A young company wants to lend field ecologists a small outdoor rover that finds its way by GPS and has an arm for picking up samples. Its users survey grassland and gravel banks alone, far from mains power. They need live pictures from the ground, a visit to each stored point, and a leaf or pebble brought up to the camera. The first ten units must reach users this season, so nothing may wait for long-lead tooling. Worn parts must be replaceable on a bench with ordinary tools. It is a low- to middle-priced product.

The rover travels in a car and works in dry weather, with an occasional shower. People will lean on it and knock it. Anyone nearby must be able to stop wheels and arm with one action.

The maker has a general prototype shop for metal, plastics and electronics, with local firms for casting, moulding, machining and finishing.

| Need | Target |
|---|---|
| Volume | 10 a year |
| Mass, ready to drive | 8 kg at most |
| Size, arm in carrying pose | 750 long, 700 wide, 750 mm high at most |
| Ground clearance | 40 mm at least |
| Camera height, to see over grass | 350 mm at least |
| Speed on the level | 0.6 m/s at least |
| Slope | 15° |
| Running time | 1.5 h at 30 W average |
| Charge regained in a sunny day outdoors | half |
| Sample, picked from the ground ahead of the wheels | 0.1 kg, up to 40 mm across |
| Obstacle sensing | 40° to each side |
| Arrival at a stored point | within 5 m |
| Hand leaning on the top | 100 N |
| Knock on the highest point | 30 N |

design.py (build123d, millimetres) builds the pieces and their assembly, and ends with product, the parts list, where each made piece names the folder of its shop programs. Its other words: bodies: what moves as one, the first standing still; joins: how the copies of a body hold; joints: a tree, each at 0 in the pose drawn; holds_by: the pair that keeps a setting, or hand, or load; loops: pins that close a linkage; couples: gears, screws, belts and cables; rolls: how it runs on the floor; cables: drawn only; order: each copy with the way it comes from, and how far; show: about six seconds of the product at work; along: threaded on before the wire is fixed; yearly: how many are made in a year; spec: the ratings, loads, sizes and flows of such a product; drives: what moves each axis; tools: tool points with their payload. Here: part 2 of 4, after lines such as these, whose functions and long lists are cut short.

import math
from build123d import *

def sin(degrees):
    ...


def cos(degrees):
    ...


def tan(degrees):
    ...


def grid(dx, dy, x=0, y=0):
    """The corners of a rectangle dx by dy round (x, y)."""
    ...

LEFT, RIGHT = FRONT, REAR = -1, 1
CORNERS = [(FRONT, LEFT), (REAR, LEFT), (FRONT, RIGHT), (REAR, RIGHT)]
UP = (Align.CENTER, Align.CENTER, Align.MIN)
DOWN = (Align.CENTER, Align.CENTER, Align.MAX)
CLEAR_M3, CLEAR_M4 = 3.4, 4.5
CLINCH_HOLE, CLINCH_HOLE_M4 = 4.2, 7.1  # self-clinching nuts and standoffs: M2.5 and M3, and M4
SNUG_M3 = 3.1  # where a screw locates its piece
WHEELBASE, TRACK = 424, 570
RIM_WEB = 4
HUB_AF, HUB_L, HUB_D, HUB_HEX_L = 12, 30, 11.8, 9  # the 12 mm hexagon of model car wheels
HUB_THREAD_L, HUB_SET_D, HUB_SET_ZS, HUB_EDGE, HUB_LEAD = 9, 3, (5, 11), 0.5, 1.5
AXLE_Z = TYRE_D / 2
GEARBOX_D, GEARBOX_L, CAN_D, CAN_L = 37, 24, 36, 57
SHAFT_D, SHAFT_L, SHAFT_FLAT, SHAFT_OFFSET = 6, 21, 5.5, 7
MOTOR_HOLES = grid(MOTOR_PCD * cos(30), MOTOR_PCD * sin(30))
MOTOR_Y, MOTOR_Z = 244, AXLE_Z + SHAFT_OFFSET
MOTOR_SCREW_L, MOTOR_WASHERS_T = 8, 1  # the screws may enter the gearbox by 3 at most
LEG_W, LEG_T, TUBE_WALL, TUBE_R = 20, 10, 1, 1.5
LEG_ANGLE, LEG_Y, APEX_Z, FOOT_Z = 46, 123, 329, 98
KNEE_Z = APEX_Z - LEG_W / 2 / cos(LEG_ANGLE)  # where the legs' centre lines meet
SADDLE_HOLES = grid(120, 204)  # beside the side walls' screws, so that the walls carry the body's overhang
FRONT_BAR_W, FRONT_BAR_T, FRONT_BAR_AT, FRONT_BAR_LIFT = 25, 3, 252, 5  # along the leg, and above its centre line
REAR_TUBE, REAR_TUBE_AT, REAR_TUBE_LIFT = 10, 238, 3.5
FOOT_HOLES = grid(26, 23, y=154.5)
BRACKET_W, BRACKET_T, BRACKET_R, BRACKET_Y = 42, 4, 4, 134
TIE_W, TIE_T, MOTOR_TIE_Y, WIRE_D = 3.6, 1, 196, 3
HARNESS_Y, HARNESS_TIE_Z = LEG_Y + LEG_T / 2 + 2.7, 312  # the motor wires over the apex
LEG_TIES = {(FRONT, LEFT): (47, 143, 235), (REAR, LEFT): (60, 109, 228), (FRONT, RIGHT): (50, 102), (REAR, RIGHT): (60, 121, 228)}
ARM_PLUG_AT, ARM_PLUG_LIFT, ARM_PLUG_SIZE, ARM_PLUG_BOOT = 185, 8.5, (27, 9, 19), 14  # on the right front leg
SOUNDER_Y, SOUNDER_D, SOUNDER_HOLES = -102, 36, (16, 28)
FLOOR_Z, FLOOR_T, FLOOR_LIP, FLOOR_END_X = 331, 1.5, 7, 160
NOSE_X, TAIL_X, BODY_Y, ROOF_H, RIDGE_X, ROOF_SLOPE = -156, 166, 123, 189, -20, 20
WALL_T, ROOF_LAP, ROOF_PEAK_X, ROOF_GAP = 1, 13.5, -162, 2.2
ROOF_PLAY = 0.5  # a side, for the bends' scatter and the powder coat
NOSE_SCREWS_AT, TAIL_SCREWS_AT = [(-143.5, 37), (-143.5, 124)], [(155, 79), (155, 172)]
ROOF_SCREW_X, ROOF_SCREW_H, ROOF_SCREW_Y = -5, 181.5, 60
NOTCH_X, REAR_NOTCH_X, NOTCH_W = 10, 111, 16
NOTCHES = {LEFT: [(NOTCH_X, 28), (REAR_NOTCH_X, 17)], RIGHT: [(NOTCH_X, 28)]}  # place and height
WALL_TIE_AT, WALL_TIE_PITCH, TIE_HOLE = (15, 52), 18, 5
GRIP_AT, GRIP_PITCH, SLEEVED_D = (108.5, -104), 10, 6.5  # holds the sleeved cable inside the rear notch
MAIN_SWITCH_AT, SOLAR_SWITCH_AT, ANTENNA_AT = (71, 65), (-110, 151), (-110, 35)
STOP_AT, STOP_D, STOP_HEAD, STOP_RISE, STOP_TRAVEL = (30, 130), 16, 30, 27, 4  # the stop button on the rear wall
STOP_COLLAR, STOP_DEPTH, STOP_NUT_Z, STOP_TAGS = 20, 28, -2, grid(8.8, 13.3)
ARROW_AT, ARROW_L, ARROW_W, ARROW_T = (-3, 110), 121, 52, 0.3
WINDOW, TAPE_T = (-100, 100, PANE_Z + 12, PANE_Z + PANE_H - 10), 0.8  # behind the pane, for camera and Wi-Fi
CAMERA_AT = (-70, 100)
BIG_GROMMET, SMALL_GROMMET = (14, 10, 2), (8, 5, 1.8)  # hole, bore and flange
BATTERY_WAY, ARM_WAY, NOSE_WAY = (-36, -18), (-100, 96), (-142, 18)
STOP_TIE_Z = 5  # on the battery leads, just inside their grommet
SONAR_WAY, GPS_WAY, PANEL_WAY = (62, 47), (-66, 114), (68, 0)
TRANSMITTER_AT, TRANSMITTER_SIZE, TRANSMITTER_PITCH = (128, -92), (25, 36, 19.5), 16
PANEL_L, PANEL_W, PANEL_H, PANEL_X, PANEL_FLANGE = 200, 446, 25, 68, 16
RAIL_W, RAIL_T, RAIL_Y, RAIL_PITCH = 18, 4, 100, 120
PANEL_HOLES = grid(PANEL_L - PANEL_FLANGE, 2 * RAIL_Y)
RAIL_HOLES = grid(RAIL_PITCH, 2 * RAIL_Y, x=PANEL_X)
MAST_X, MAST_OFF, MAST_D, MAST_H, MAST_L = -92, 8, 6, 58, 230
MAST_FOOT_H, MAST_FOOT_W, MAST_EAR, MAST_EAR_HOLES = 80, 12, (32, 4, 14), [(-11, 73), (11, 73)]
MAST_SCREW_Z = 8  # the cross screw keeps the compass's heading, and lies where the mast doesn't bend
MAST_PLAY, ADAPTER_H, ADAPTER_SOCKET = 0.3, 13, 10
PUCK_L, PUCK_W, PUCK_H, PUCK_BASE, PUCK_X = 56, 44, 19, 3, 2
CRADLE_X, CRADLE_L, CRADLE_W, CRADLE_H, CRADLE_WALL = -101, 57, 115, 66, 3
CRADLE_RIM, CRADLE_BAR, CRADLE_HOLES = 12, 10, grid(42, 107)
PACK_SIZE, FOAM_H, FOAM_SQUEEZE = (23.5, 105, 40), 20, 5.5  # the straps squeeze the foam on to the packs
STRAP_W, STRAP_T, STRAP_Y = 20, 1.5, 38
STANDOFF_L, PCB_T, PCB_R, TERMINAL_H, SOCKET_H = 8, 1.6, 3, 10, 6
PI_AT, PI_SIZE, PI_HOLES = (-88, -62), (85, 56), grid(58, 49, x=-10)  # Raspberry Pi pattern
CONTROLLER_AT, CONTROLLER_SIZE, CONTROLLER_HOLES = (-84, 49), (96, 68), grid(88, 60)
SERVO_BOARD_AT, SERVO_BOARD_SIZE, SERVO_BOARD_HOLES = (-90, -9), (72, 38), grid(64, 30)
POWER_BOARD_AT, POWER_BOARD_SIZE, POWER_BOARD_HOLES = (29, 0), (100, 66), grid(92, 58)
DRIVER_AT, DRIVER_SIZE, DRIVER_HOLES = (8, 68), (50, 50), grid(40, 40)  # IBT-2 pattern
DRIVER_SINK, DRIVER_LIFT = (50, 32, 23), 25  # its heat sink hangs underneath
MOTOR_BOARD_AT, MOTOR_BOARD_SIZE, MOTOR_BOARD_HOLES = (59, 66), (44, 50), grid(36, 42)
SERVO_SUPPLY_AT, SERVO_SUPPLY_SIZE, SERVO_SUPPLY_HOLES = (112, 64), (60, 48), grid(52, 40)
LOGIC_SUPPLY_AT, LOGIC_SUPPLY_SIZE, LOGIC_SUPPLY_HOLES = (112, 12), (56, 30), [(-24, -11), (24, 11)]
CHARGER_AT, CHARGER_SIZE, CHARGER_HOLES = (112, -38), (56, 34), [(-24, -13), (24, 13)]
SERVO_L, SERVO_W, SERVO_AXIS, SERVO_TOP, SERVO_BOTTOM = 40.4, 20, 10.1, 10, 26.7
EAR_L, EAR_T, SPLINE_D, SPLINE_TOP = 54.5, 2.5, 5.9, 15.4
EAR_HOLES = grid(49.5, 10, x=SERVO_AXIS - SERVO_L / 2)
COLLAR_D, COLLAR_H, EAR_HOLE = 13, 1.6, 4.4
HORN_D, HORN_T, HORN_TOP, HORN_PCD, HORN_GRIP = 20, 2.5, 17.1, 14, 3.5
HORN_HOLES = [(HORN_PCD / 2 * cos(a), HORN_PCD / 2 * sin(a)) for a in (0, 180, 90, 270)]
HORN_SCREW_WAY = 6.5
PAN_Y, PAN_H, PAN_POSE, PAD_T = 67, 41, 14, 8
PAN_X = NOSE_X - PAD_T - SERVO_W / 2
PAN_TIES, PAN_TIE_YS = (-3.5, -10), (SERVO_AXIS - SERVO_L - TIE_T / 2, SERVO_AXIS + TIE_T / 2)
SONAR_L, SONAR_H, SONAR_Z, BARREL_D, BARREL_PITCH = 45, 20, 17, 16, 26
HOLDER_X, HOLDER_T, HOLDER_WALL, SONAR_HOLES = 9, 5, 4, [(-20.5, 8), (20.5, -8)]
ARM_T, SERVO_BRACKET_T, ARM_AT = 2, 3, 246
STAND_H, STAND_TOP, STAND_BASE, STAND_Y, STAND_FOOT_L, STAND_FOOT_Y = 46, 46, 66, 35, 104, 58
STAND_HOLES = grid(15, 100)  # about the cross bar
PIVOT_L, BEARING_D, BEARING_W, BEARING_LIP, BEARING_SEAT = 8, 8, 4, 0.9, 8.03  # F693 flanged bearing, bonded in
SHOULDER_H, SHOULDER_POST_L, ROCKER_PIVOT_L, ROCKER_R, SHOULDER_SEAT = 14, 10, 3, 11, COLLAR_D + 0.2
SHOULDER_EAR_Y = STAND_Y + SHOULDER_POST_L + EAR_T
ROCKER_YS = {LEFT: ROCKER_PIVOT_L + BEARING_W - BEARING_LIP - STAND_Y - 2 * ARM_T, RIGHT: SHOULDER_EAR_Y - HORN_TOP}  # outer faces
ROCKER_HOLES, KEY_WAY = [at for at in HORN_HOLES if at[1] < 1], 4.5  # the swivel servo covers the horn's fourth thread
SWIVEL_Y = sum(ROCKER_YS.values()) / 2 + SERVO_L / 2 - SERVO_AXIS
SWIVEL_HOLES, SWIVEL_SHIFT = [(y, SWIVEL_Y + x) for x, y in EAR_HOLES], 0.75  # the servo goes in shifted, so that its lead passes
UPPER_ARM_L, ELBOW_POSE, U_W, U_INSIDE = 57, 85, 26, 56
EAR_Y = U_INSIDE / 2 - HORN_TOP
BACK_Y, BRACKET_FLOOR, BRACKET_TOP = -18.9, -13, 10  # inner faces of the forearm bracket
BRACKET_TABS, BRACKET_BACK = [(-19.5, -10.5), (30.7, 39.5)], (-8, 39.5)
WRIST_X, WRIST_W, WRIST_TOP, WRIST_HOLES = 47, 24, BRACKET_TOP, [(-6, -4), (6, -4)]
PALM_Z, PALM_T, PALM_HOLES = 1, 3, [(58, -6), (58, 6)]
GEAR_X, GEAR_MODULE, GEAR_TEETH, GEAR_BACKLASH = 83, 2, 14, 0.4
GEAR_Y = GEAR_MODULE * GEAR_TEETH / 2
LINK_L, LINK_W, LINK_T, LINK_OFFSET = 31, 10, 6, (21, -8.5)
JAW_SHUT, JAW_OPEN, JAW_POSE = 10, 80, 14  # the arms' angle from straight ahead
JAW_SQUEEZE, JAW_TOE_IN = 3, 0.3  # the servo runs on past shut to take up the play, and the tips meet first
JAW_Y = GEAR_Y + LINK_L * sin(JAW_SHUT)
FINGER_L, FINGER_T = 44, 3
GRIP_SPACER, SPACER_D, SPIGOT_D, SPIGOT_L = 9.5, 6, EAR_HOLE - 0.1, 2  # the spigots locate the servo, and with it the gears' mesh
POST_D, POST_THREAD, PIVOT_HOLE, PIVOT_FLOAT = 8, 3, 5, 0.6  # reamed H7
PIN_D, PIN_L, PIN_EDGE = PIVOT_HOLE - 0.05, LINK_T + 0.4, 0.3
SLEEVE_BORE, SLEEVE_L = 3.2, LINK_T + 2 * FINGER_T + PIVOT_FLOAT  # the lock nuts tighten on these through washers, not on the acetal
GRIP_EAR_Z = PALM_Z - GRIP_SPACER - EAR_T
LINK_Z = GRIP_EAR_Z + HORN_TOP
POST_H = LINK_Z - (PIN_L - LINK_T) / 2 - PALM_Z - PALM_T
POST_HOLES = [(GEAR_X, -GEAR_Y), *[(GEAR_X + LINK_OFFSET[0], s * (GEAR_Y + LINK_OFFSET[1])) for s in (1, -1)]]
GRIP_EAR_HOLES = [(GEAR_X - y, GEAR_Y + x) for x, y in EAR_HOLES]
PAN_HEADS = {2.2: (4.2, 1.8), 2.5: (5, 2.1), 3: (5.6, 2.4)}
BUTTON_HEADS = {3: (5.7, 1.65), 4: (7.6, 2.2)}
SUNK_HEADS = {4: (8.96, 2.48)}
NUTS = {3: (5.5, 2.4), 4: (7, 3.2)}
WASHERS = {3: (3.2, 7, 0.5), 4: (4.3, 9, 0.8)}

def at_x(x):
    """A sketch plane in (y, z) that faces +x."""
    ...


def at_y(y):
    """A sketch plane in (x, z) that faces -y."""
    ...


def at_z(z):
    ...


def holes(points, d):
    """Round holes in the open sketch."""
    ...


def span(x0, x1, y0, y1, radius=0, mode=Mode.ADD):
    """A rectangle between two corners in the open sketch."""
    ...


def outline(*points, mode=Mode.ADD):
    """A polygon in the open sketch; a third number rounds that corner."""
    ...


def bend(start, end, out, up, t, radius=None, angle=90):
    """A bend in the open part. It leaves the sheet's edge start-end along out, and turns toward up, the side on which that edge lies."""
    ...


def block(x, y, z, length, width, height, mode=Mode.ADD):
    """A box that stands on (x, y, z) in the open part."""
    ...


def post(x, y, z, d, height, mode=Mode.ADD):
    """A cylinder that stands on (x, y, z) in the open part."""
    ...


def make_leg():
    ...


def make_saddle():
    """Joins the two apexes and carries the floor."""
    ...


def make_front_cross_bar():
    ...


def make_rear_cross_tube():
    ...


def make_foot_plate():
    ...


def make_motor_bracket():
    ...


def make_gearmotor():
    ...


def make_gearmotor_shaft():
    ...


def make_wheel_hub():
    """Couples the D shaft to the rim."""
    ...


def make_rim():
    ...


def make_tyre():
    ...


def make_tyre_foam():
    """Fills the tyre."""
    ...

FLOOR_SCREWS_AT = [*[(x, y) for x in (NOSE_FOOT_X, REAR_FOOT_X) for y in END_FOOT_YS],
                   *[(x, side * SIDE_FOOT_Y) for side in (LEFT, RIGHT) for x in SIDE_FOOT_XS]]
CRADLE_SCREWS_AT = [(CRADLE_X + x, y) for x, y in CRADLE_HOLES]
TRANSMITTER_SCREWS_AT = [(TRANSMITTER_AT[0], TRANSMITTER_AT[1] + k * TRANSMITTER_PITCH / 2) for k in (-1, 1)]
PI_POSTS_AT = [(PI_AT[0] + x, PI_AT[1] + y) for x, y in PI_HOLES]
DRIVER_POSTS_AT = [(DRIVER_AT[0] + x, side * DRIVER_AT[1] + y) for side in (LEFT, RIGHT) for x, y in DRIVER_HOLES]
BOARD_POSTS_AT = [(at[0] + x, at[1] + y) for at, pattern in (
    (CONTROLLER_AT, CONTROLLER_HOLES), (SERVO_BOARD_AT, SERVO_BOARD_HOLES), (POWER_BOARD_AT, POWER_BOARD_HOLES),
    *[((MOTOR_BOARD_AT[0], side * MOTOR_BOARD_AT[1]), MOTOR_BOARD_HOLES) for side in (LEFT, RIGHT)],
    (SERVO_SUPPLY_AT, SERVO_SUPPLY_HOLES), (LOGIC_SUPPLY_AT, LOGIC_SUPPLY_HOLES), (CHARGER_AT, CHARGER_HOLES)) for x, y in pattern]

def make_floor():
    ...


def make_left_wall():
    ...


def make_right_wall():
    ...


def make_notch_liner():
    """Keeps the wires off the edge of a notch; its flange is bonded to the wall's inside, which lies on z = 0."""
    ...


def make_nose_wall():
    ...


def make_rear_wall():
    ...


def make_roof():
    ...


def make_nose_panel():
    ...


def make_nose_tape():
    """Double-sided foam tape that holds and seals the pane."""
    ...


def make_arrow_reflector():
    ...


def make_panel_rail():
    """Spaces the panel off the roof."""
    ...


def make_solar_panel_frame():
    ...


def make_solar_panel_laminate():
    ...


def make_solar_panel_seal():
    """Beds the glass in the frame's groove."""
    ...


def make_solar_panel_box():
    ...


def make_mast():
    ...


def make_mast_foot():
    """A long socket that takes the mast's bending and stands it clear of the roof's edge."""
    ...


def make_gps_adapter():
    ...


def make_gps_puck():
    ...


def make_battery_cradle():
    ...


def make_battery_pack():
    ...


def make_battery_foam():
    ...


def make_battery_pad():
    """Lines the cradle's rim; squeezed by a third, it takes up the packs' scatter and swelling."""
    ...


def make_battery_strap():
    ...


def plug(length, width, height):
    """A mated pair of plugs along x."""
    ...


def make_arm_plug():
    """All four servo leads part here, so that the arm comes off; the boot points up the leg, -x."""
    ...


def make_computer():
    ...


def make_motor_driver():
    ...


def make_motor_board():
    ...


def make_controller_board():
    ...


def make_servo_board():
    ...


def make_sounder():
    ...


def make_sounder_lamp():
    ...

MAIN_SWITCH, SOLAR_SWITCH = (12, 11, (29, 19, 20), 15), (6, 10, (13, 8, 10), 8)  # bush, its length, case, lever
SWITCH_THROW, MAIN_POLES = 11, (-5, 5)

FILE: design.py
def switch_lever(d, bush, case, lever):
    """About its pivot."""
    with BuildPart() as bat:
        Sphere(0.36 * d)
        Cone(0.14 * d, 0.19 * d, lever + 0.1 * d, align=UP)
        with Locations((0, 0, lever + 0.1 * d)):
            Sphere(0.2 * d)
    return bat.part


def make_stop_button():
    """Collar and threaded body; the panel's face lies on z = 0."""
    with BuildPart() as body:
        post(0, 0, 0, STOP_COLLAR, 5)
        fillet(body.edges().group_by(Axis.Z)[-1], 1.2)
        post(0, 0, -9.5, STOP_D, 9.5)
        post(0, 0, 0, 13.4, 5, Mode.SUBTRACT)
    return body.part


def make_stop_button_head():
    with BuildPart() as head:
        post(0, 0, STOP_RISE - 14, STOP_HEAD, 14)
        fillet(head.edges().group_by(Axis.Z)[-1], 7)
        fillet(head.edges().group_by(Axis.Z)[0], 1.5)
        post(0, 0, STOP_TRAVEL + 0.2, 13.1, STOP_RISE - 14)
    return head.part


def make_stop_button_nut():
    with BuildPart() as nut:
        with BuildSketch(at_z(STOP_NUT_Z)):
            Circle(STOP_COLLAR / 2)
            with PolarLocations(STOP_COLLAR / 2, 12):
                Circle(1, mode=Mode.SUBTRACT)
            holes([(0, 0)], STOP_D)
        extrude(amount=-4)
    return nut.part


def make_stop_button_contacts():
    with BuildPart() as contacts:
        block(0, 0, -15.5, STOP_COLLAR, STOP_COLLAR, 6)
        fillet(contacts.edges().filter_by(Axis.Z), 2)
        for x, _ in STOP_TAGS[::2]:
            block(x, 0, -STOP_DEPTH, 8.5, 17.8, STOP_DEPTH - 15.5)
        for x, y in STOP_TAGS:
            block(x, y, -STOP_DEPTH - 6, 2.8, 0.5, 6)
    return contacts.part


# ---------------------------------------------------------------- servos and sonar

def make_servo_case():
    middle = SERVO_AXIS - SERVO_L / 2
    with BuildPart() as case:
        block(middle, 0, -SERVO_BOTTOM, SERVO_L, SERVO_W, SERVO_TOP + SERVO_BOTTOM)
        fillet(case.edges().filter_by(Axis.Z), 1)
        for z in (SERVO_TOP / 2, -0.7 * SERVO_BOTTOM):  # seams between lid, middle and floor
            with BuildSketch(at_z(z)):
                with Locations((middle, 0)):
                    Rectangle(SERVO_L + 1, SERVO_W + 1)
                    Rectangle(SERVO_L - 0.5, SERVO_W - 0.5, mode=Mode.SUBTRACT)
            extrude(amount=0.25, mode=Mode.SUBTRACT)
        with BuildSketch():
            with Locations((middle, 0)):
                RectangleRounded(EAR_L, SERVO_W, 1.5)
            holes(EAR_HOLES, EAR_HOLE)
        extrude(amount=EAR_T)
        post(0, 0, SERVO_TOP, COLLAR_D, COLLAR_H)
        post(0, 0, SERVO_TOP + COLLAR_H - 2, SPLINE_D + 0.2, 2, Mode.SUBTRACT)
        block(SERVO_AXIS, 0, 2.5 - SERVO_BOTTOM, 3, 6, 3)  # where the lead comes out
    return case.part


def spline_section(d):
    """A servo's fine spline, drawn as a dodecagon."""
    RegularPolygon(d / 2, 12)


def make_servo_output():
    with BuildPart() as output:
        with BuildSketch(at_z(SPLINE_TOP)):
            spline_section(SPLINE_D)
        extrude(amount=SERVO_TOP - 0.4 - SPLINE_TOP)
        post(0, 0, SPLINE_TOP - 4.8, 3, 4.8, Mode.SUBTRACT)
    return output.part


def make_servo_horn():
    with BuildPart() as horn:
        post(0, 0, HORN_TOP - HORN_T, HORN_D, HORN_T)
        post(0, 0, SPLINE_TOP - HORN_GRIP, SPLINE_D + 3, HORN_GRIP)
        with BuildSketch(at_z(SPLINE_TOP)):
            spline_section(SPLINE_D + 0.02)
        extrude(amount=-HORN_GRIP, mode=Mode.SUBTRACT)
        post(0, 0, SPLINE_TOP, 3.2, 3, Mode.SUBTRACT)
        for x, y in HORN_HOLES:
            post(x, y, HORN_TOP - HORN_T, 3, HORN_T, Mode.SUBTRACT)
    return horn.part


def make_servo_pad():
    """Seats the pan servo on the nose."""
    with BuildPart() as pad:
        with BuildSketch():
            RectangleRounded(SERVO_L - 3, SERVO_BOTTOM - 3, 2)
        extrude(amount=-PAD_T)
    return pad.part


def make_sonar_holder():
    with BuildPart() as holder:
        with BuildSketch():
            Circle(HORN_D / 2)
            outline((0, -HORN_D / 2), (HOLDER_X, -SONAR_L / 2 + 6), (HOLDER_X, SONAR_L / 2 - 6), (0, HORN_D / 2))
            span(HOLDER_X, HORN_D, -HORN_D, HORN_D, mode=Mode.SUBTRACT)
            holes([(0, 0)], HORN_SCREW_WAY)
            holes(HORN_HOLES[2:], CLEAR_M3)
        extrude(amount=HOLDER_T)
        with BuildSketch(at_x(HOLDER_X)):
            top = SONAR_Z + SONAR_H / 2 + 1
            span(-SONAR_L / 2 - 1, SONAR_L / 2 + 1, 0, top)
            outline((-16, top), (-16, SONAR_Z - 9, 2), (16, SONAR_Z - 9, 2), (16, top), mode=Mode.SUBTRACT)  # clears the chips and the plug
            holes([(y, SONAR_Z + z) for y, z in SONAR_HOLES], 1.7)
        extrude(amount=HOLDER_WALL)
    return holder.part


def make_sonar_board():
    with BuildPart() as board:
        with BuildSketch():
            RectangleRounded(SONAR_L, SONAR_H, 1)
            holes(SONAR_HOLES, 2.3)
        extrude(amount=PCB_T)
        block(0, -5, -5, 11, 5, 5)  # its plug
    return board.part


def make_sonar_barrel():
    with BuildPart() as barrel:
        post(0, 0, 0, BARREL_D, 12)
        chamfer(barrel.edges().group_by(Axis.Z)[-1], 0.5)
        post(0, 0, 9, BARREL_D - 3.5, 3, Mode.SUBTRACT)
    return barrel.part


def make_sonar_mesh():
    with BuildPart() as mesh:
        post(0, 0, 9, BARREL_D - 3.5, 2)
    return mesh.part


# ---------------------------------------------------------------- arm

def stand_side(side):
    t, top, base = ARM_T, STAND_TOP / 2, STAND_BASE / 2
    bar, outer = ARM_AT - FRONT_BAR_AT, side * (STAND_Y + t)
    heel = base if side == LEFT else 8 - EAR_HOLES[0][0]  # the right side reaches back for the servo
    with BuildPart() as stand:
        with BuildSketch(at_y(side * STAND_Y)):
            outline((-top, STAND_H, 1), (top, STAND_H, 1), (heel, 9 if side == LEFT else SHOULDER_H + 12), (heel, 2 * t), (-base, 2 * t), (-base, 9))
            if side == LEFT:
                holes([(0, SHOULDER_H)], BEARING_SEAT)
            else:
                holes([(0, SHOULDER_H)], SHOULDER_SEAT)  # pilots the servo's collar
                holes([(-x, SHOULDER_H + z) for x, z in EAR_HOLES], CLINCH_HOLE_M4)
        extrude(amount=-side * t)
        bend((-base, outer, 2 * t), (heel, outer, 2 * t), (0, 0, -1), (0, side, 0), t)
        with BuildSketch():
            root = outer + side * t
            span(-base, heel, root, side * (STAND_FOOT_Y - 3))
            ends = (-STAND_FOOT_L / 2, STAND_FOOT_L / 2) if side == LEFT else (-base, heel)
            span(*ends, root + side * 2, side * STAND_FOOT_Y, radius=3)
            holes([(bar + x, y) for x, y in STAND_HOLES if y * side > 0], CLEAR_M3)
            if side == LEFT:
                with Locations((-38, 6 - STAND_FOOT_Y), (38, 6 - STAND_FOOT_Y)):
                    SlotOverall(14, 3.4, mode=Mode.SUBTRACT)
        extrude(amount=t)
    return stand.part


def make_left_stand_side():
    return stand_side(LEFT)


def make_right_stand_side():
    return stand_side(RIGHT)


def make_rocker():
    """The stand's top, which carries the swivel servo."""
    t, half, top = ARM_T, STAND_TOP / 2, STAND_H - SHOULDER_H
    with BuildPart() as rocker:
        with BuildSketch(at_z(top)):
            span(-half, half, ROCKER_YS[LEFT] + 2 * t, ROCKER_YS[RIGHT] - 2 * t)
            with Locations((0, SWIVEL_Y + SERVO_AXIS - SERVO_L / 2)):
                RectangleRounded(SERVO_W + 0.6, SERVO_L + 2, 0.5, mode=Mode.SUBTRACT)
            holes(SWIVEL_HOLES, CLEAR_M3)
        extrude(amount=-t)
        for side, y in ROCKER_YS.items():
            bend((-half, y - side * 2 * t, top - t), (half, y - side * 2 * t, top - t), (0, side, 0), (0, 0, -1), t)
            with BuildSketch(at_y(y)):
                edge = [(half, top - 2 * t), (half, top - 10, 2), (ROCKER_R, ROCKER_R, 6), (ROCKER_R, 0)]
                outline(*edge, *[(-x, z, *radius) for x, z, *radius in edge[::-1]])
                Circle(ROCKER_R)
                holes([(0, 0)], CLINCH_HOLE if side == LEFT else HORN_SCREW_WAY)
                holes(ROCKER_HOLES, KEY_WAY if side == LEFT else CLEAR_M3)  # a key reaches the horn's screws through the left cheek
            extrude(amount=side * t)
    return rocker.part


def make_u_bracket():
    """The upper arm: its web lies on the swivel's horn, z = 0, and its cheeks carry the elbow."""
    t, half = ARM_T, U_W / 2
    with BuildPart() as bracket:
        with BuildSketch():
            Rectangle(U_W, U_INSIDE - 2 * t)
            holes([(0, 0)], HORN_SCREW_WAY)
            holes(HORN_HOLES, CLEAR_M3)
        extrude(amount=t)
        for side in (LEFT, RIGHT):
            y = side * (U_INSIDE / 2 - t)
            bend((-half, y, t), (half, y, t), (0, side, 0), (0, 0, 1), t)
            with BuildSketch(at_y(side * U_INSIDE / 2)):
                span(-half, half, 2 * t, UPPER_ARM_L)
                with Locations((0, UPPER_ARM_L)):
                    Circle(half)
                holes([(0, UPPER_ARM_L)], HORN_SCREW_WAY if side == LEFT else BEARING_SEAT)
                if side == LEFT:
                    holes([(x, UPPER_ARM_L + z) for x, z in HORN_HOLES], CLEAR_M3)
            extrude(amount=-side * t)
    return bracket.part


def make_forearm_bracket():
    """Holds the elbow servo by its ears, with the pivot behind it and the hand's flange in front; x runs along the servo, from its axis."""
    t, floor = SERVO_BRACKET_T, BRACKET_FLOOR
    near, far, root, front = EAR_Y - 2 * t, BACK_Y + t, floor + t, WRIST_X - 2 * t
    with BuildPart() as bracket:
        with BuildSketch(at_z(floor)):
            heel = BRACKET_TABS[0][0]
            outline((heel, near), (heel, near - 8, 2), (BRACKET_BACK[0] - 2, far + 2), (BRACKET_BACK[0], far + 2), (BRACKET_BACK[0], far),
                    (front, far), (front, near))
        extrude(amount=-t)
        for a, b in BRACKET_TABS:
            bend((a, near, floor), (b, near, floor), (0, 1, 0), (0, 0, 1), t)
            with BuildSketch(at_y(EAR_Y)):
                outline((a, root), (b, root), (b, BRACKET_TOP, 1.5), (a, BRACKET_TOP, 1.5))
                holes([(-x, z) for x, z in EAR_HOLES if a < -x < b], 4)
            extrude(amount=t)
        a, b = BRACKET_BACK
        bend((a, far, floor), (b, far, floor), (0, -1, 0), (0, 0, 1), t)
        with BuildSketch(at_y(BACK_Y)):
            outline((a, root), (b, root), (b, BRACKET_TOP, 2), (a, BRACKET_TOP, 5))
            holes([(0, 0)], CLINCH_HOLE)
        extrude(amount=t)
        bend((front, far, floor), (front, near, floor), (1, 0, 0), (0, 0, 1), t)
        with BuildSketch(at_x(WRIST_X)):
            outline((far, root), (near, root), (near, root + 1), (WRIST_W / 2, root + 1, 2), (WRIST_W / 2, WRIST_TOP, 2), (far, WRIST_TOP, 2))
            holes(WRIST_HOLES, 3)
        extrude(amount=-t)
    return bracket.part


def make_bearing_outer():
    with BuildPart() as ring:
        post(0, 0, 0, BEARING_D, BEARING_W)
        post(0, 0, BEARING_W - BEARING_LIP, 9.5, BEARING_LIP)
        Hole(3.1)
    return ring.part


def make_bearing_inner():
    with BuildPart() as ring:
        post(0, 0, 0, 4.6, BEARING_W)
        post(0, 0, 0.3, 6.1, BEARING_W - 0.6)  # balls and shields
        Hole(1.5)
    return ring.part


def make_wrist_bracket():
    """The angle that joins the gripper's plate to the forearm."""
    t, half, root, seat = ARM_T, WRIST_W / 2, WRIST_X + 2 * ARM_T, PALM_Z + PALM_T
    toe, foot = PALM_HOLES[0][0] + 6, WRIST_HOLES[0][1] - 6
    with BuildPart() as bracket:
        with BuildSketch(at_z(seat)):
            outline((root, -half), (toe, -half, 3), (toe, half, 3), (root, half))
            holes(PALM_HOLES, CLEAR_M3)
        extrude(amount=t)
        bend((root, -half, seat), (root, half, seat), (-1, 0, 0), (0, 0, -1), t)
        with BuildSketch(at_x(WRIST_X)):
            outline((-half, seat - t), (half, seat - t), (half, foot, 3), (-half, foot, 3))
            holes(WRIST_HOLES, CLEAR_M3)
        extrude(amount=t)
    return bracket.part


# ---------------------------------------------------------------- gripper

def make_gripper_plate():
    back, front = WRIST_X + 2 * ARM_T + 0.5, POST_HOLES[1][0] + 5.5
    left, right = GRIP_EAR_HOLES[-1][1] + 5, GRIP_EAR_HOLES[0][1] - 5
    with BuildPart() as plate:
        with BuildSketch():
            outline((back, -13, 2), (GEAR_X - 10, right, 4), (GEAR_X + 10, right, 4), (front, -9, 5),
                    (front, 9, 5), (GEAR_X + 10, left, 4), (GEAR_X - 12, left, 4), (back, 13, 2))
            holes([(GEAR_X, GEAR_Y)], HORN_D + 1)
            holes(PALM_HOLES, CLEAR_M3)
            holes(GRIP_EAR_HOLES + POST_HOLES, SNUG_M3)
        extrude(amount=PALM_T)
    return plate.part


def gear_arm(driven):
    """An involute wheel with a lever along x. The teeth stand a quarter pitch off it, so that two equal wheels mesh."""
    pitch_r, step = GEAR_Y, 360 / GEAR_TEETH
    base_r, tip_r, root_r = pitch_r * cos(20), pitch_r + 0.9 * GEAR_MODULE, pitch_r - 1.25 * GEAR_MODULE

    def flank(r):
        pressure = math.acos(min(1, base_r / r))
        half = (math.pi * GEAR_MODULE - GEAR_BACKLASH) / (4 * pitch_r) + tan(20) - math.radians(20) - math.tan(pressure) + pressure
        return r * math.cos(half), r * math.sin(half)

    side = [flank(r) for r in (root_r - 0.5, base_r, (base_r + tip_r) / 2, tip_r)]
    other = [(x, -y) for x, y in side]
    with BuildSketch() as tooth:
        with BuildLine():
            Polyline(side[1], side[0], other[0], other[1])
            ThreePointArc(*side[1:])
            ThreePointArc(*other[1:])
            Line(side[3], other[3])
        make_face()
    with BuildPart() as arm:
        with BuildSketch():
            Circle(root_r)
            with PolarLocations(0, GEAR_TEETH - 3, start_angle=2.25 * step, angular_range=(GEAR_TEETH - 3) * step):
                add(tooth.sketch)
            SlotCenterPoint((LINK_L / 2, 0), (LINK_L, 0), LINK_W)
            holes([(LINK_L, 0)], PIVOT_HOLE)
            if driven:
                holes([(0, 0)], HORN_SCREW_WAY)
                holes(HORN_HOLES[:2], SNUG_M3)
            else:
                holes([(0, 0)], PIVOT_HOLE)
        extrude(amount=LINK_T)
    return arm.part


def make_drive_gear_arm():
    return gear_arm(driven=True)


def make_idler_gear_arm():
    return gear_arm(driven=False)


def make_gripper_link():
    with BuildPart() as link:
        with BuildSketch():
            SlotCenterPoint((LINK_L / 2, 0), (LINK_L, 0), LINK_W)
            holes([(0, 0), (LINK_L, 0)], PIVOT_HOLE)
        extrude(amount=LINK_T)
    return link.part


def make_gripper_finger():
    """One of the two plates of a finger; its jaw lies toward -y."""
    x, y = LINK_OFFSET
    teeth = [(FINGER_L - 2 * k, JAW_TOE_IN * k / 6 - JAW_Y + 0.9 * (k % 2)) for k in range(7)]
    with BuildPart() as finger:
        with BuildSketch():
            outline((-6, 8.5, 5), (x + 3, y + 6, 10), (FINGER_L, 6 - JAW_Y, 2), *teeth, (x - 4, y - 5.5, 5), (-6, -4.5, 5))
            holes([(0, 0), LINK_OFFSET], PIVOT_HOLE)
        extrude(amount=FINGER_T / 2, both=True)
    return finger.part


def make_pivot_post():
    with BuildPart() as pivot:
        post(0, 0, 0, POST_D, POST_H)
        post(0, 0, POST_H, PIN_D, PIN_L)
        chamfer(pivot.edges().group_by(Axis.Z)[-1], PIN_EDGE)
        Hole(POST_THREAD / 2)
    return pivot.part


def make_pivot_sleeve():
    with BuildPart() as sleeve:
        post(0, 0, 0, PIN_D, SLEEVE_L)
        chamfer(sleeve.edges().group_by(Axis.Z)[-1], PIN_EDGE)
        Hole(SLEEVE_BORE / 2)
    return sleeve.part


def make_gripper_spacer():
    with BuildPart() as spacer:
        post(0, 0, 0, SPACER_D, GRIP_SPACER)
        post(0, 0, GRIP_SPACER, SPIGOT_D, SPIGOT_L)
        chamfer(spacer.edges().group_by(Axis.Z)[-1], PIN_EDGE)
        Hole(SNUG_M3 / 2)
    return spacer.part


# ---------------------------------------------------------------- standard parts

def pan_screw(d, length):
    head, high = PAN_HEADS[d]
    with BuildPart() as screw:
        post(0, 0, 0, head, high)
        fillet(screw.edges().group_by(Axis.Z)[-1], high / 2)
        post(0, 0, -length, d, length)
        block(0, 0, high / 2, d, d / 4, high, Mode.SUBTRACT)
        block(0, 0, high / 2, d / 4, d, high, Mode.SUBTRACT)
    return screw.part


def make_motor_screw():
    """A pan head screw with a captive wave washer and plain washer."""
    with BuildPart() as screw:
        add(Pos(0, 0, MOTOR_WASHERS_T) * pan_screw(3, MOTOR_SCREW_L))
        post(0, 0, 0, 6, MOTOR_WASHERS_T)
        post(0, 0, 0, 7, MOTOR_WASHERS_T / 2)
    return screw.part


def socket(z, flats, depth):
    """A hexagon socket from z down, in the open part."""
    with BuildSketch(at_z(z)) as key:
        RegularPolygon(flats / 2, 6, major_radius=False)
    extrude(key.sketch, amount=-depth, mode=Mode.SUBTRACT)


def button_screw(d, length):
    head, high = BUTTON_HEADS[d]
    with BuildPart() as screw:
        post(0, 0, 0, head, high)
        fillet(screw.edges().group_by(Axis.Z)[-1], 0.85 * high)
        post(0, 0, -length, d, length)
        socket(high, d / 2 + 0.5, 0.7 * high)
    return screw.part


def sunk_screw(d, length):
    head, high = SUNK_HEADS[d]
    with BuildPart() as screw:
        Cone(d / 2, head / 2, high, align=DOWN)
        post(0, 0, -length, d, length - high)
        socket(0, d / 2 + 0.5, 0.8 * high)
    return screw.part


def set_screw(d, length):
    with BuildPart() as screw:
        post(0, 0, -length, d, length)
        chamfer(screw.edges().group_by(Axis.Z)[0], 0.5)
        socket(0, d / 2, 1.6)
    return screw.part


def lock_nut(d):
    flats, high = NUTS[d]
    with BuildPart() as nut:
        with BuildSketch():
            RegularPolygon(flats / 2, 6, major_radius=False)
        extrude(amount=high)
        post(0, 0, high, flats - 0.4, d + 1 - high)
        Hole(d / 2)
    return nut.part


def tube(bore, d, length):
    """Washers, spacers, inserts and standoffs."""
    with BuildPart() as piece:
        post(0, 0, 0, d, length)
        Hole(bore / 2)
    return piece.part


def make_driver_pillar():
    """A male-female hexagon standoff, M3."""
    with BuildPart() as pillar:
        with BuildSketch():
            RegularPolygon(NUTS[3][0] / 2, 6, major_radius=False)
        extrude(amount=DRIVER_LIFT)
        post(0, 0, -6, 3, 6)
        post(0, 0, DRIVER_LIFT - 6, 3, 6, Mode.SUBTRACT)
    return pillar.part


def make_insert():
    with BuildPart() as insert:
        post(0, 0, -4, 4, 4)
        Hole(1.5)
    return insert.part


def make_clinch_nut():
    with BuildPart() as nut:
        post(0, 0, 0, 6.3, 1.5)
        post(0, 0, -0.9, CLINCH_HOLE, 0.9)
        Hole(1.5)
    return nut.part


def grommet(hole, bore, flange, sheet):
    """The sheet lies from z = 0 down."""
    rim, low, edge = hole / 2 + 2, -sheet - flange, 0.4 * flange
    with BuildPart() as ring:
        with BuildSketch(Plane.XZ):
            outline((bore / 2, flange, edge / 2), (rim, flange, edge), (rim, 0, edge), (hole / 2, 0),
                    (hole / 2, -sheet), (rim, -sheet, edge), (rim, low, edge), (bore / 2, low, edge / 2))
        revolve(axis=Axis.Z)
    return ring.part


def cable_tie(corners, head, circle=None):
    """A tie drawn round a bundle that lies along z; its head sits at (x, y) and looks along an angle."""
    with BuildPart() as tie:
        with BuildSketch() as loop:
            outline(*corners)
            if circle:
                Circle(circle)
            bundle = loop.face()
            offset(amount=TIE_T)
            with Locations(Location(head[:2], head[2])):
                span(0, 4.5, -3, 3, radius=0.8)
            add(bundle, mode=Mode.SUBTRACT)
        extrude(amount=TIE_W / 2, both=True)
    return tie.part


def make_leg_tie():
    """Round the leg and the wires on its inner face, +y."""
    x, y = LEG_W / 2, LEG_T / 2
    return cable_tie([(-x, -y, 1), (x, -y, 1), (x, y + WIRE_D + 0.4, 1), (-x, y + WIRE_D + 0.4, 1)], (x, 0, 0))


def make_plug_tie():
    """Round the leg, its wires and the arm's plug."""
    x, y, (_, width, height) = LEG_W / 2, LEG_T / 2, ARM_PLUG_SIZE
    top, inner = ARM_PLUG_LIFT + height / 2, y + width
    return cable_tie([(-x, -y, 1), (x, -y, 1), (top, y), (top, inner), (top - height, inner), (-x, y + WIRE_D + 0.4, 1)], (top, y + width / 2, 0))


def make_motor_tie():
    x, top, r = BRACKET_W / 2, FOOT_Z - MOTOR_Z, CAN_D / 2
    return cable_tie([(-x, top + BRACKET_T), (-x, top), (0.05 - r, -1.3), (r - 0.05, -1.3), (x, top), (x, top + BRACKET_T)], (0, -r, -90), r)


def sheet_tie(pitch, sheet, wire):
    """Through two holes of a sheet, round the wires inside it, +y."""
    x, y = (pitch - TIE_T) / 2, sheet + wire + 0.6
    return cable_tie([(-x, 0), (x, 0), (x, y, 1), (-x, y, 1)], (0, y, 90))


def make_harness_tie():
    """Round the four motor wires of one side."""
    x, y = 2 * WIRE_D + 0.3, WIRE_D / 2 + 0.1
    return cable_tie([(-x, -y, 1), (x, -y, 1), (x, y, 1), (-x, y, 1)], (x - 3, y, 90))


def stop_tie(bundle):
    """Drawn tight on a lead just inside its grommet, so that a pull doesn't reach the terminals."""
    return cable_tie([(x, y, 1.5) for x, y in (grid(bundle, bundle)[k] for k in (0, 2, 3, 1))], (0, bundle / 2, 90))


def make_servo_tie():
    """Round the pan servo and the sonar's lead, and through the nose wall."""
    a, b, wall, face = SERVO_AXIS - SERVO_L, SERVO_AXIS, -SERVO_W / 2 - PAD_T - WALL_T, SERVO_W / 2
    return cable_tie([(a, wall), (b, wall), (b, face + 5, 2.4), (b - 7, face + 5), (a, face)], (a, face - 3, 180))

# ---------------------------------------------------------------- places

def facing(origin, z_dir, x_dir=None):
    return Plane(origin, x_dir=x_dir, z_dir=z_dir).location


def pattern(frame, points, z=0, flip=False):
    return [frame * Pos(x, y, z) * Rot(180 * flip, 0, 0) for x, y in points]


def leg_frame(end, side):
    """x runs down the leg from the apex, z out of its upper face."""
    return facing((0, side * LEG_Y, KNEE_Z), (end * sin(LEG_ANGLE), 0, cos(LEG_ANGLE)), (end * cos(LEG_ANGLE), 0, -sin(LEG_ANGLE)))


def axle(end, side, y):
    """z points outward along a wheel's axis, y down."""
    return facing((end * WHEELBASE / 2, side * y, AXLE_Z), (0, side, 0), (side, 0, 0))


def on_side(side, x, z, out=0):
    """On a side wall's outer face, looking out."""
    return BODY * facing((x, side * (BODY_Y + out), z), (0, side, 0), (-side, 0, 0))


def on_end(end, y, z, out=0):
    return BODY * facing(((TAIL_X if end == REAR else NOSE_X) + end * out, y, z), (end, 0, 0), (0, end, 0))


BODY = Pos(0, 0, FLOOR_Z)
DECK_Z = STANDOFF_L - FLOOR_T
FLIP = Rot(180, 0, 0)
FEET = [Pos(end * WHEELBASE / 2, 0, FOOT_Z) * Rot(0, 0, 90 - 90 * side) for end, side in CORNERS]
MOTORS = [axle(end, side, MOTOR_Y) for end, side in CORNERS]
HUBS = [axle(end, side, TRACK / 2 - RIM_WEB - HUB_L) for end, side in CORNERS]
WHEELS = [axle(end, side, TRACK / 2) for end, side in CORNERS]
REAR_TUBE_PLACE = leg_frame(REAR, 0) * Pos(REAR_TUBE_AT, 0, REAR_TUBE_LIFT)
SOUNDER = REAR_TUBE_PLACE * Pos(0, SOUNDER_Y, REAR_TUBE / 2)
CRADLE = BODY * Pos(CRADLE_X, 0, -FLOOR_T - CRADLE_H)
PANEL = BODY * Pos(PANEL_X, 0, ROOF_H + RAIL_T)
MAST = BODY * Pos(MAST_X, BODY_Y + MAST_OFF, MAST_H)
PUCK = MAST * Pos(PUCK_X, 0, MAST_L - ADAPTER_SOCKET + ADAPTER_H)
TRANSMITTER = BODY * Pos(*TRANSMITTER_AT, -FLOOR_T)
PI, CONTROLLER, SERVO_BOARD, POWER_BOARD, SERVO_SUPPLY, LOGIC_SUPPLY, CHARGER = (
    BODY * Pos(*at, DECK_Z) for at in (PI_AT, CONTROLLER_AT, SERVO_BOARD_AT, POWER_BOARD_AT, SERVO_SUPPLY_AT, LOGIC_SUPPLY_AT, CHARGER_AT))
DRIVERS, MOTOR_BOARDS = ({side: BODY * Pos(x, side * y, DECK_Z + lift) * Rot(0, 0, 90 - 90 * side) for side in (LEFT, RIGHT)}
                         for (x, y), lift in ((DRIVER_AT, DRIVER_LIFT), (MOTOR_BOARD_AT, 0)))
STOP_BUTTON = on_end(REAR, *STOP_AT)
MAIN_SWITCH_PLACE = on_side(LEFT, *MAIN_SWITCH_AT, -WALL_T) * Rot(0, 0, -25)
SOLAR_SWITCH_PLACE = on_end(REAR, *SOLAR_SWITCH_AT, -WALL_T) * Rot(0, 0, 90)
MAIN_LEVER, SOLAR_LEVER = (place * Pos(0, 0, bush - 0.35 * d) * Rot(0, SWITCH_THROW, 0)
                           for place, (d, bush, _, _) in ((MAIN_SWITCH_PLACE, MAIN_SWITCH), (SOLAR_SWITCH_PLACE, SOLAR_SWITCH)))
RADIO, CAMERA = on_side(LEFT, *ANTENNA_AT, -WALL_T), on_end(FRONT, *CAMERA_AT, TAPE_T)
PANEL_PLUG = BODY * Pos(*PANEL_WAY, ROOF_H - 55) * Rot(0, 90, 0)  # on a slack lead, so that the roof lifts off
YELLOW_PLUG, RED_PLUG, BALANCE_PLUG = Pos(-28, -75, 298), Pos(-46, -77, 284), Pos(-27, -86, 286)
ARM_PLUG = leg_frame(FRONT, RIGHT) * Pos(ARM_PLUG_AT, (LEG_T + ARM_PLUG_SIZE[1]) / 2, ARM_PLUG_LIFT)

PAN_SERVO = BODY * Pos(PAN_X, PAN_Y, PAN_H) * Rot(0, 0, 90)
PAN_OUTPUT = PAN_SERVO * Rot(0, 0, 90 + PAN_POSE)
HOLDER = PAN_OUTPUT * Pos(0, 0, HORN_TOP)
SONAR = HOLDER * facing((HOLDER_X + HOLDER_WALL, 0, SONAR_Z), (1, 0, 0), (0, 1, 0))

STAND = leg_frame(FRONT, 0) * Pos(ARM_AT, 0, FRONT_BAR_LIFT) * Rot(0, 0, 180)  # x up the legs, z square to them
FRONT_BAR = STAND * Pos(ARM_AT - FRONT_BAR_AT, 0, 0)
ROCKER = STAND * Pos(0, 0, SHOULDER_H)
SHOULDER_SERVO, SHOULDER_OUTPUT = (ROCKER * facing((0, SHOULDER_EAR_Y, 0), (0, -1, 0), (x, 0, 0)) for x in (-1, 1))
SWIVEL_SERVO = STAND * Pos(0, SWIVEL_Y, STAND_H) * Rot(0, 0, 90)
UPPER_ARM = STAND * Pos(0, SWIVEL_Y, STAND_H + HORN_TOP)
FOREARM = UPPER_ARM * facing((0, 0, UPPER_ARM_L), (cos(ELBOW_POSE), 0, sin(ELBOW_POSE)), (-sin(ELBOW_POSE), 0, cos(ELBOW_POSE)))  # y to the left
ELBOW_SERVO = FOREARM * facing((0, EAR_Y, 0), (0, 1, 0), (-1, 0, 0))
ELBOW_OUTPUT = UPPER_ARM * facing((0, -EAR_Y, UPPER_ARM_L), (0, -1, 0), (1, 0, 0))
ROCKER_PIVOT, ELBOW_PIVOT = ROCKER * facing((0, ROCKER_YS[LEFT] + ARM_T, 0), (0, -1, 0)), FOREARM * facing((0, BACK_Y, 0), (0, -1, 0))
BEARINGS = [ROCKER_PIVOT * Pos(0, 0, ROCKER_PIVOT_L), ELBOW_PIVOT * Pos(0, 0, PIVOT_L)]
GRIP_SERVO = FOREARM * Pos(GEAR_X, GEAR_Y, GRIP_EAR_Z) * Rot(0, 0, 90)
GRIP_OUTPUT = GRIP_SERVO * Rot(0, 0, JAW_POSE - 90)
GEAR_ARMS = [FOREARM * Pos(GEAR_X, s * GEAR_Y, LINK_Z) * Rot(0, 0, s * JAW_POSE) for s in (1, -1)]
LINKS = [FOREARM * Pos(*at, LINK_Z) * Rot(0, 0, s * JAW_POSE) for s, at in zip((1, -1), POST_HOLES[1:])]
KNUCKLES = [arm * Pos(LINK_L, 0, (LINK_T - SLEEVE_L) / 2) for pair in zip(GEAR_ARMS, LINKS) for arm in pair]
FINGERS = [FOREARM * Pos(GEAR_X + LINK_L * cos(JAW_POSE), s * (GEAR_Y + LINK_L * sin(JAW_POSE)), LINK_Z + (LINK_T + k * (SLEEVE_L - FINGER_T)) / 2)
           * Rot(90 - 90 * s, 0, 0) for s in (1, -1) for k in (-1, 1)]
SERVOS = [SHOULDER_SERVO, ELBOW_SERVO, GRIP_SERVO, PAN_SERVO, SWIVEL_SERVO]
OUTPUTS = [SHOULDER_OUTPUT, ELBOW_OUTPUT, GRIP_OUTPUT, PAN_OUTPUT, SWIVEL_SERVO]
WASHER_T = WASHERS[3][2]

# Fasteners and other small parts: a screw's place is under its head
places = {
    "Bracket screw, thread lock": [p for foot in FEET for p in pattern(foot, FOOT_HOLES, BRACKET_T)],
    "Motor screw, thread lock": [p for motor in MOTORS for p in pattern(motor * Pos(0, -SHAFT_OFFSET), MOTOR_HOLES, BRACKET_T)],
    "Hub set screw, thread lock": [hub * facing((0, SHAFT_FLAT - SHAFT_D / 2 + 4, z), (0, 1, 0)) for hub in HUBS for z in HUB_SET_ZS],
    "Wheel screw, nylon patch": [wheel * Pos(0, 0, WASHERS[4][2]) for wheel in WHEELS],
    "Leg tie": [leg_frame(end, side) * facing((d, 0, 0), (end * side, 0, 0), (0, 0, 1)) for (end, side), ties in LEG_TIES.items() for d in ties],
    "Motor tie": [axle(end, side, MOTOR_TIE_Y) * Pos(0, -SHAFT_OFFSET) * Rot(0, 0, 180) for end, side in CORNERS],
    "Wall tie": [on_side(side, *WALL_TIE_AT) * Rot(-90, 0, 0) for side in (LEFT, RIGHT)],
    "Harness tie": [Pos(0, side * HARNESS_Y, HARNESS_TIE_Z) * Rot(0, 0, 90 - 90 * side) for side in (LEFT, RIGHT)],
    "Servo tie": [PAN_SERVO * Pos(0, 0, z) for z in PAN_TIES],
    "Sounder screw": pattern(SOUNDER, [(0, y) for y in SOUNDER_HOLES], 3),
    "Sounder nut": pattern(SOUNDER, [(0, y) for y in SOUNDER_HOLES], -REAR_TUBE, flip=True),
    "Saddle washer": pattern(BODY, SADDLE_HOLES),
    "Saddle screw, thread lock": pattern(BODY, SADDLE_HOLES, WASHERS[4][2]),
    "Floor screw, thread lock": pattern(BODY, FLOOR_SCREWS_AT, -FLOOR_T, flip=True),
    "Wall screw, thread lock": [on_side(side, *at) for side in (LEFT, RIGHT) for at in NOSE_SCREWS_AT + TAIL_SCREWS_AT],
    "Roof screw, thread lock": [*[on_side(side, ROOF_SCREW_X, ROOF_SCREW_H, ROOF_PLAY + WALL_T) for side in (LEFT, RIGHT)],
                                *[on_end(REAR, side * ROOF_SCREW_Y, ROOF_SCREW_H, WALL_T) for side in (LEFT, RIGHT)]],
    "Foot clinch nut": pattern(BODY, FLOOR_SCREWS_AT, WALL_T),
    "Corner clinch nut": [on_side(side, *at, -2 * WALL_T) * FLIP for screws in (NOSE_SCREWS_AT, TAIL_SCREWS_AT) for side in (LEFT, RIGHT)
                          for at in screws],
    "Roof clinch nut": [*[on_side(side, ROOF_SCREW_X, ROOF_SCREW_H, -WALL_T) * FLIP for side in (LEFT, RIGHT)],
                        *[on_end(REAR, side * ROOF_SCREW_Y, ROOF_SCREW_H, -WALL_T) * FLIP for side in (LEFT, RIGHT)]],
    "Floor grommet": pattern(BODY, [BATTERY_WAY, ARM_WAY, NOSE_WAY]),
    "Wall grommet": [on_end(FRONT, *SONAR_WAY), on_side(RIGHT, *GPS_WAY), BODY * Pos(*PANEL_WAY, ROOF_H)],
    "Notch liner": [on_side(side, x, height - NOTCH_W / 2, -WALL_T) for side, notches in NOTCHES.items() for x, height in notches],
    "Lead stop tie": [on_side(RIGHT, *GPS_WAY, -6), BODY * Pos(*PANEL_WAY, ROOF_H - 6)],
    "Computer standoff": pattern(BODY, PI_POSTS_AT, -FLOOR_T),
    "Board standoff": pattern(BODY, BOARD_POSTS_AT + DRIVER_POSTS_AT, -FLOOR_T),
    "Driver pillar": pattern(BODY, DRIVER_POSTS_AT, DECK_Z),
    "Computer screw, nylon patch": pattern(BODY, PI_POSTS_AT, DECK_Z + PCB_T),
    "Board screw, nylon patch": [*pattern(BODY, BOARD_POSTS_AT, DECK_Z + PCB_T), *pattern(BODY, DRIVER_POSTS_AT, DECK_Z + DRIVER_LIFT + PCB_T)],
    "Battery pad": [CRADLE * facing((x * (CRADLE_L / 2 - CRADLE_WALL), y * (CRADLE_W / 2 - CRADLE_WALL), (CRADLE_WALL + CRADLE_RIM) / 2), (-x, -y, 0),
                                    (y, -x, 0)) for x, y in ((-1, 0), (1, 0), (0, -1), (0, 1))],
    "Cradle insert": pattern(CRADLE, CRADLE_HOLES, CRADLE_H),
    "Cradle screw, nylon patch": pattern(BODY, CRADLE_SCREWS_AT),
    "Transmitter screw, nylon patch": pattern(BODY, TRANSMITTER_SCREWS_AT),
    "Panel screw": pattern(PANEL, PANEL_HOLES, -RAIL_T, flip=True),
    "Panel nut": pattern(PANEL, PANEL_HOLES, 1.5),
    "Rail screw, thread lock": pattern(BODY, RAIL_HOLES, ROOF_H - WALL_T, flip=True),
    "Mast screw, nylon patch": [on_side(RIGHT, MAST_X, MAST_H + MAST_SCREW_Z, -WALL_T) * FLIP],
    "Mast foot screw": [on_side(RIGHT, MAST_X + x, MAST_H + z, MAST_EAR[1]) for x, z in MAST_EAR_HOLES],
    "Mast foot nut": [on_side(RIGHT, MAST_X + x, MAST_H + z, -WALL_T) * FLIP for x, z in MAST_EAR_HOLES],
    "Sonar screw": pattern(SONAR, SONAR_HOLES, PCB_T),
    "Stand screw, thread lock": pattern(FRONT_BAR, STAND_HOLES, ARM_T),
    "Shoulder standoff": pattern(SHOULDER_SERVO, EAR_HOLES, EAR_T + SHOULDER_POST_L, flip=True),
    "Shoulder screw, thread lock": pattern(SHOULDER_SERVO, EAR_HOLES, flip=True),
    "Rocker screw, thread lock": pattern(SHOULDER_OUTPUT, ROCKER_HOLES, HORN_TOP + ARM_T),
    "Ear washer": [*pattern(SWIVEL_SERVO, EAR_HOLES, EAR_T), *pattern(FOREARM, GRIP_EAR_HOLES, GRIP_EAR_Z, flip=True)],
    "Swivel screw": pattern(SWIVEL_SERVO, EAR_HOLES, EAR_T + WASHER_T),
    "Swivel nut": pattern(SWIVEL_SERVO, EAR_HOLES, -ARM_T, flip=True),
    "Ear screw, thread lock": pattern(ELBOW_SERVO, EAR_HOLES, EAR_T),
    "Spline screw, nylon patch": [output * Pos(0, 0, HORN_TOP) for output in OUTPUTS],
    "Horn screw, thread lock": [p for output in (SWIVEL_SERVO, ELBOW_OUTPUT) for p in pattern(output, HORN_HOLES, HORN_TOP + ARM_T)],
    "Holder screw, nylon patch": pattern(HOLDER, HORN_HOLES[2:], HOLDER_T),
    "Rocker standoff": [ROCKER_PIVOT],
    "Pivot standoff": [ELBOW_PIVOT],
    "Pivot screw, thread lock": [bearing * Pos(0, 0, BEARING_W) for bearing in BEARINGS],
    "Wrist screw, thread lock": pattern(FOREARM * at_x(WRIST_X).location, WRIST_HOLES, ARM_T),
    "Palm screw": pattern(FOREARM, PALM_HOLES, PALM_Z + PALM_T + ARM_T),
    "Palm washer": pattern(FOREARM, PALM_HOLES, PALM_Z, flip=True),
    "Palm nut": pattern(FOREARM, PALM_HOLES, PALM_Z - WASHER_T, flip=True),
    "Gripper spacer": pattern(FOREARM, GRIP_EAR_HOLES, PALM_Z, flip=True),
    "Gripper servo screw": pattern(FOREARM, GRIP_EAR_HOLES, PALM_Z + PALM_T),
    "Gripper servo nut": pattern(FOREARM, GRIP_EAR_HOLES, GRIP_EAR_Z - WASHER_T, flip=True),
    "Gear screw, nylon patch": pattern(GRIP_OUTPUT, HORN_HOLES[:2], HORN_TOP + LINK_T),
    "Pivot post": pattern(FOREARM, POST_HOLES, PALM_Z + PALM_T),
    "Post screw, nylon patch": pattern(FOREARM, POST_HOLES, PALM_Z, flip=True),
    "Post washer": pattern(FOREARM, POST_HOLES, PALM_Z + PALM_T + POST_H + PIN_L),
    "Link screw, nylon patch": pattern(FOREARM, POST_HOLES, PALM_Z + PALM_T + POST_H + PIN_L + WASHER_T),
    "Finger washer": [place for knuckle in KNUCKLES for place in (knuckle * Pos(0, 0, SLEEVE_L), knuckle * FLIP)],
    "Finger screw": [knuckle * Pos(0, 0, SLEEVE_L + WASHER_T) for knuckle in KNUCKLES],
    "Finger nut": [knuckle * Pos(0, 0, -WASHER_T) * FLIP for knuckle in KNUCKLES],
}


def each(piece, where):
    return [place * piece for place in (places[where] if isinstance(where, str) else where)]


if __name__ == "__main__":
    leg, finger, clinch_nut, m3_nut = make_leg(), make_gripper_finger(), make_clinch_nut(), lock_nut(3)
    m3x6, m3_button, m4_button, m3_washer = pan_screw(3, 6), button_screw(3, 6), button_screw(4, 6), tube(*WASHERS[3])
    case, output = make_servo_case(), make_servo_output()
    barrels = [SONAR * Pos(k * BARREL_PITCH / 2, 0, PCB_T) for k in (-1, 1)]
    assembly = Compound(children=[
        BODY * Pos(0, 0, -FLOOR_T) * make_saddle(),  # Saddle-1
        *each(leg, [leg_frame(end, LEFT) for end in (FRONT, REAR)]),  # Left leg
        *each(leg, [leg_frame(end, RIGHT) for end in (FRONT, REAR)]),  # Right leg
        FRONT_BAR * make_front_cross_bar(),  # Front cross bar-1
        REAR_TUBE_PLACE * make_rear_cross_tube(),  # Rear cross tube-1
        *each(make_foot_plate(), FEET),  # Foot plate
        *each(make_motor_bracket(), FEET),  # Motor bracket
        *each(button_screw(4, 8), "Bracket screw, thread lock"),  # Bracket screw, thread lock
        *each(make_gearmotor(), MOTORS),  # Gearmotor
        *each(make_gearmotor_shaft(), MOTORS),  # Gearmotor shaft
        *each(make_motor_screw(), "Motor screw, thread lock"),  # Motor screw, thread lock
        *each(make_wheel_hub(), HUBS),  # Wheel hub
        *each(set_screw(HUB_SET_D, 4), "Hub set screw, thread lock"),  # Hub set screw, thread lock
        *each(make_rim(), WHEELS),  # Rim
        *each(make_tyre(), WHEELS),  # Tyre
        *each(make_tyre_foam(), WHEELS),  # Tyre foam
        *each(tube(*WASHERS[4]), WHEELS),  # Wheel washer
        *each(button_screw(4, 12), "Wheel screw, nylon patch"),  # Wheel screw, nylon patch
        *each(make_leg_tie(), "Leg tie"),  # Leg tie
        ARM_PLUG * make_arm_plug(),  # Arm plug-1
        leg_frame(FRONT, RIGHT) * facing((ARM_PLUG_AT, 0, 0), (-1, 0, 0), (0, 0, 1)) * make_plug_tie(),  # Plug tie-1
        *each(make_motor_tie(), "Motor tie"),  # Motor tie
        SOUNDER * make_sounder(),  # Sounder-1
        SOUNDER * Location((0, 0, SOUNDER_D / 2), (0, -28, 0)) * make_sounder_lamp(),  # Sounder lamp-1
        *each(pan_screw(3, 18), "Sounder screw"),  # Sounder screw
        *each(m3_nut, "Sounder nut"),  # Sounder nut

        BODY * make_floor(),  # Floor-1
        BODY * make_left_wall(),  # Left wall-1
        BODY * make_right_wall(),  # Right wall-1
        BODY * make_nose_wall(),  # Nose wall-1
        BODY * make_rear_wall(),  # Rear wall-1
        BODY * make_roof(),  # Roof-1
        BODY * at_x(NOSE_X).location * make_nose_tape(),  # Nose tape-1
        BODY * at_x(NOSE_X - TAPE_T).location * make_nose_panel(),  # Nose panel-1
        on_side(LEFT, *ARROW_AT) * make_arrow_reflector(),  # Arrow reflector-1
        *each(tube(*WASHERS[4]), "Saddle washer"),  # Saddle washer
        *each(button_screw(4, 8), "Saddle screw, thread lock"),  # Saddle screw, thread lock
        *each(m3_button, "Floor screw, thread lock"),  # Floor screw, thread lock
        *each(m3_button, "Wall screw, thread lock"),  # Wall screw, thread lock
        *each(m3_button, "Roof screw, thread lock"),  # Roof screw, thread lock
        *each(clinch_nut, "Foot clinch nut"),  # Foot clinch nut
        *each(clinch_nut, "Corner clinch nut"),  # Corner clinch nut
        *each(clinch_nut, "Roof clinch nut"),  # Roof clinch nut
        *each(grommet(*BIG_GROMMET, FLOOR_T), "Floor grommet"),  # Floor grommet
        *each(grommet(*SMALL_GROMMET, WALL_T), "Wall grommet"),  # Wall grommet
        *each(sheet_tie(WALL_TIE_PITCH, WALL_T, WIRE_D), "Wall tie"),  # Wall tie
        BODY * Pos(*GRIP_AT, -FLOOR_T) * Rot(90, 0, 0) * sheet_tie(GRIP_PITCH, FLOOR_T, SLEEVED_D),  # Cord grip tie-1
        *each(make_harness_tie(), "Harness tie"),  # Harness tie
        *each(stop_tie(4.4), "Lead stop tie"),  # Lead stop tie
        BODY * Pos(*BATTERY_WAY, STOP_TIE_Z) * stop_tie(6.4),  # Battery stop tie-1
        *each(make_notch_liner(), "Notch liner"),  # Notch liner

        *each(make_panel_rail(), [PANEL * Pos(0, side * RAIL_Y, -RAIL_T) for side in (LEFT, RIGHT)]),  # Panel rail
        PANEL * make_solar_panel_frame(),  # Solar panel frame-1
        PANEL * make_solar_panel_laminate(),  # Solar panel laminate-1
        PANEL * make_solar_panel_seal(),  # Solar panel seal-1
        PANEL * make_solar_panel_box(),  # Solar panel junction box-1
        PANEL_PLUG * plug(20, 5, 10),  # XT30 plug-1
        *each(sunk_screw(4, 12), "Panel screw"),  # Panel screw
        *each(lock_nut(4), "Panel nut"),  # Panel nut
        *each(m4_button, "Rail screw, thread lock"),  # Rail screw, thread lock
        MAST * make_mast(),  # Mast-1
        MAST * make_mast_foot(),  # Mast foot-1
        *each(pan_screw(3, 10), "Mast screw, nylon patch"),  # Mast screw, nylon patch
        *each(pan_screw(3, 10), "Mast foot screw"),  # Mast foot screw
        *each(m3_nut, "Mast foot nut"),  # Mast foot nut
        PUCK * Pos(-PUCK_X, 0, -ADAPTER_H) * make_gps_adapter(),  # GPS adapter-1
        PUCK * make_gps_puck(),  # GPS puck-1

        CRADLE * make_battery_cradle(),  # Battery cradle-1
        *each(make_battery_pad(), "Battery pad"),  # Battery pad
        *each(make_insert(), "Cradle insert"),  # Cradle insert
        *each(m3x6, "Cradle screw, nylon patch"),  # Cradle screw, nylon patch
        *each(make_battery_pack(), [CRADLE * Pos(k * PACK_SIZE[0] / 2, 0, CRADLE_WALL) for k in (-1, 1)]),  # Battery pack
        CRADLE * Pos(0, 0, CRADLE_WALL + PACK_SIZE[2]) * make_battery_foam(),  # Battery foam-1
        *each(make_battery_strap(), [CRADLE * Pos(0, side * STRAP_Y) for side in (LEFT, RIGHT)]),  # Battery strap
        YELLOW_PLUG * plug(18, 8, 13),  # XT60 plug-1
        RED_PLUG * plug(18, 8, 12),  # T plug-1
        BALANCE_PLUG * plug(15, 5, 9),  # Balance plug-1

        *each(tube(2.5, CLINCH_HOLE, STANDOFF_L), "Computer standoff"),  # Computer standoff
        *each(tube(3, CLINCH_HOLE, STANDOFF_L), "Board standoff"),  # Board standoff
        *each(make_driver_pillar(), "Driver pillar"),  # Driver pillar
        *each(pan_screw(2.5, 6), "Computer screw, nylon patch"),  # Computer screw, nylon patch
        *each(m3x6, "Board screw, nylon patch"),  # Board screw, nylon patch
        PI * make_computer(),  # Computer-1
        CONTROLLER * make_controller_board(),  # Controller board-1
        SERVO_BOARD * make_servo_board(),  # Servo board-1
        *each(make_motor_driver(), DRIVERS.values()),  # Motor driver
        *each(make_motor_board(), MOTOR_BOARDS.values()),  # Motor board
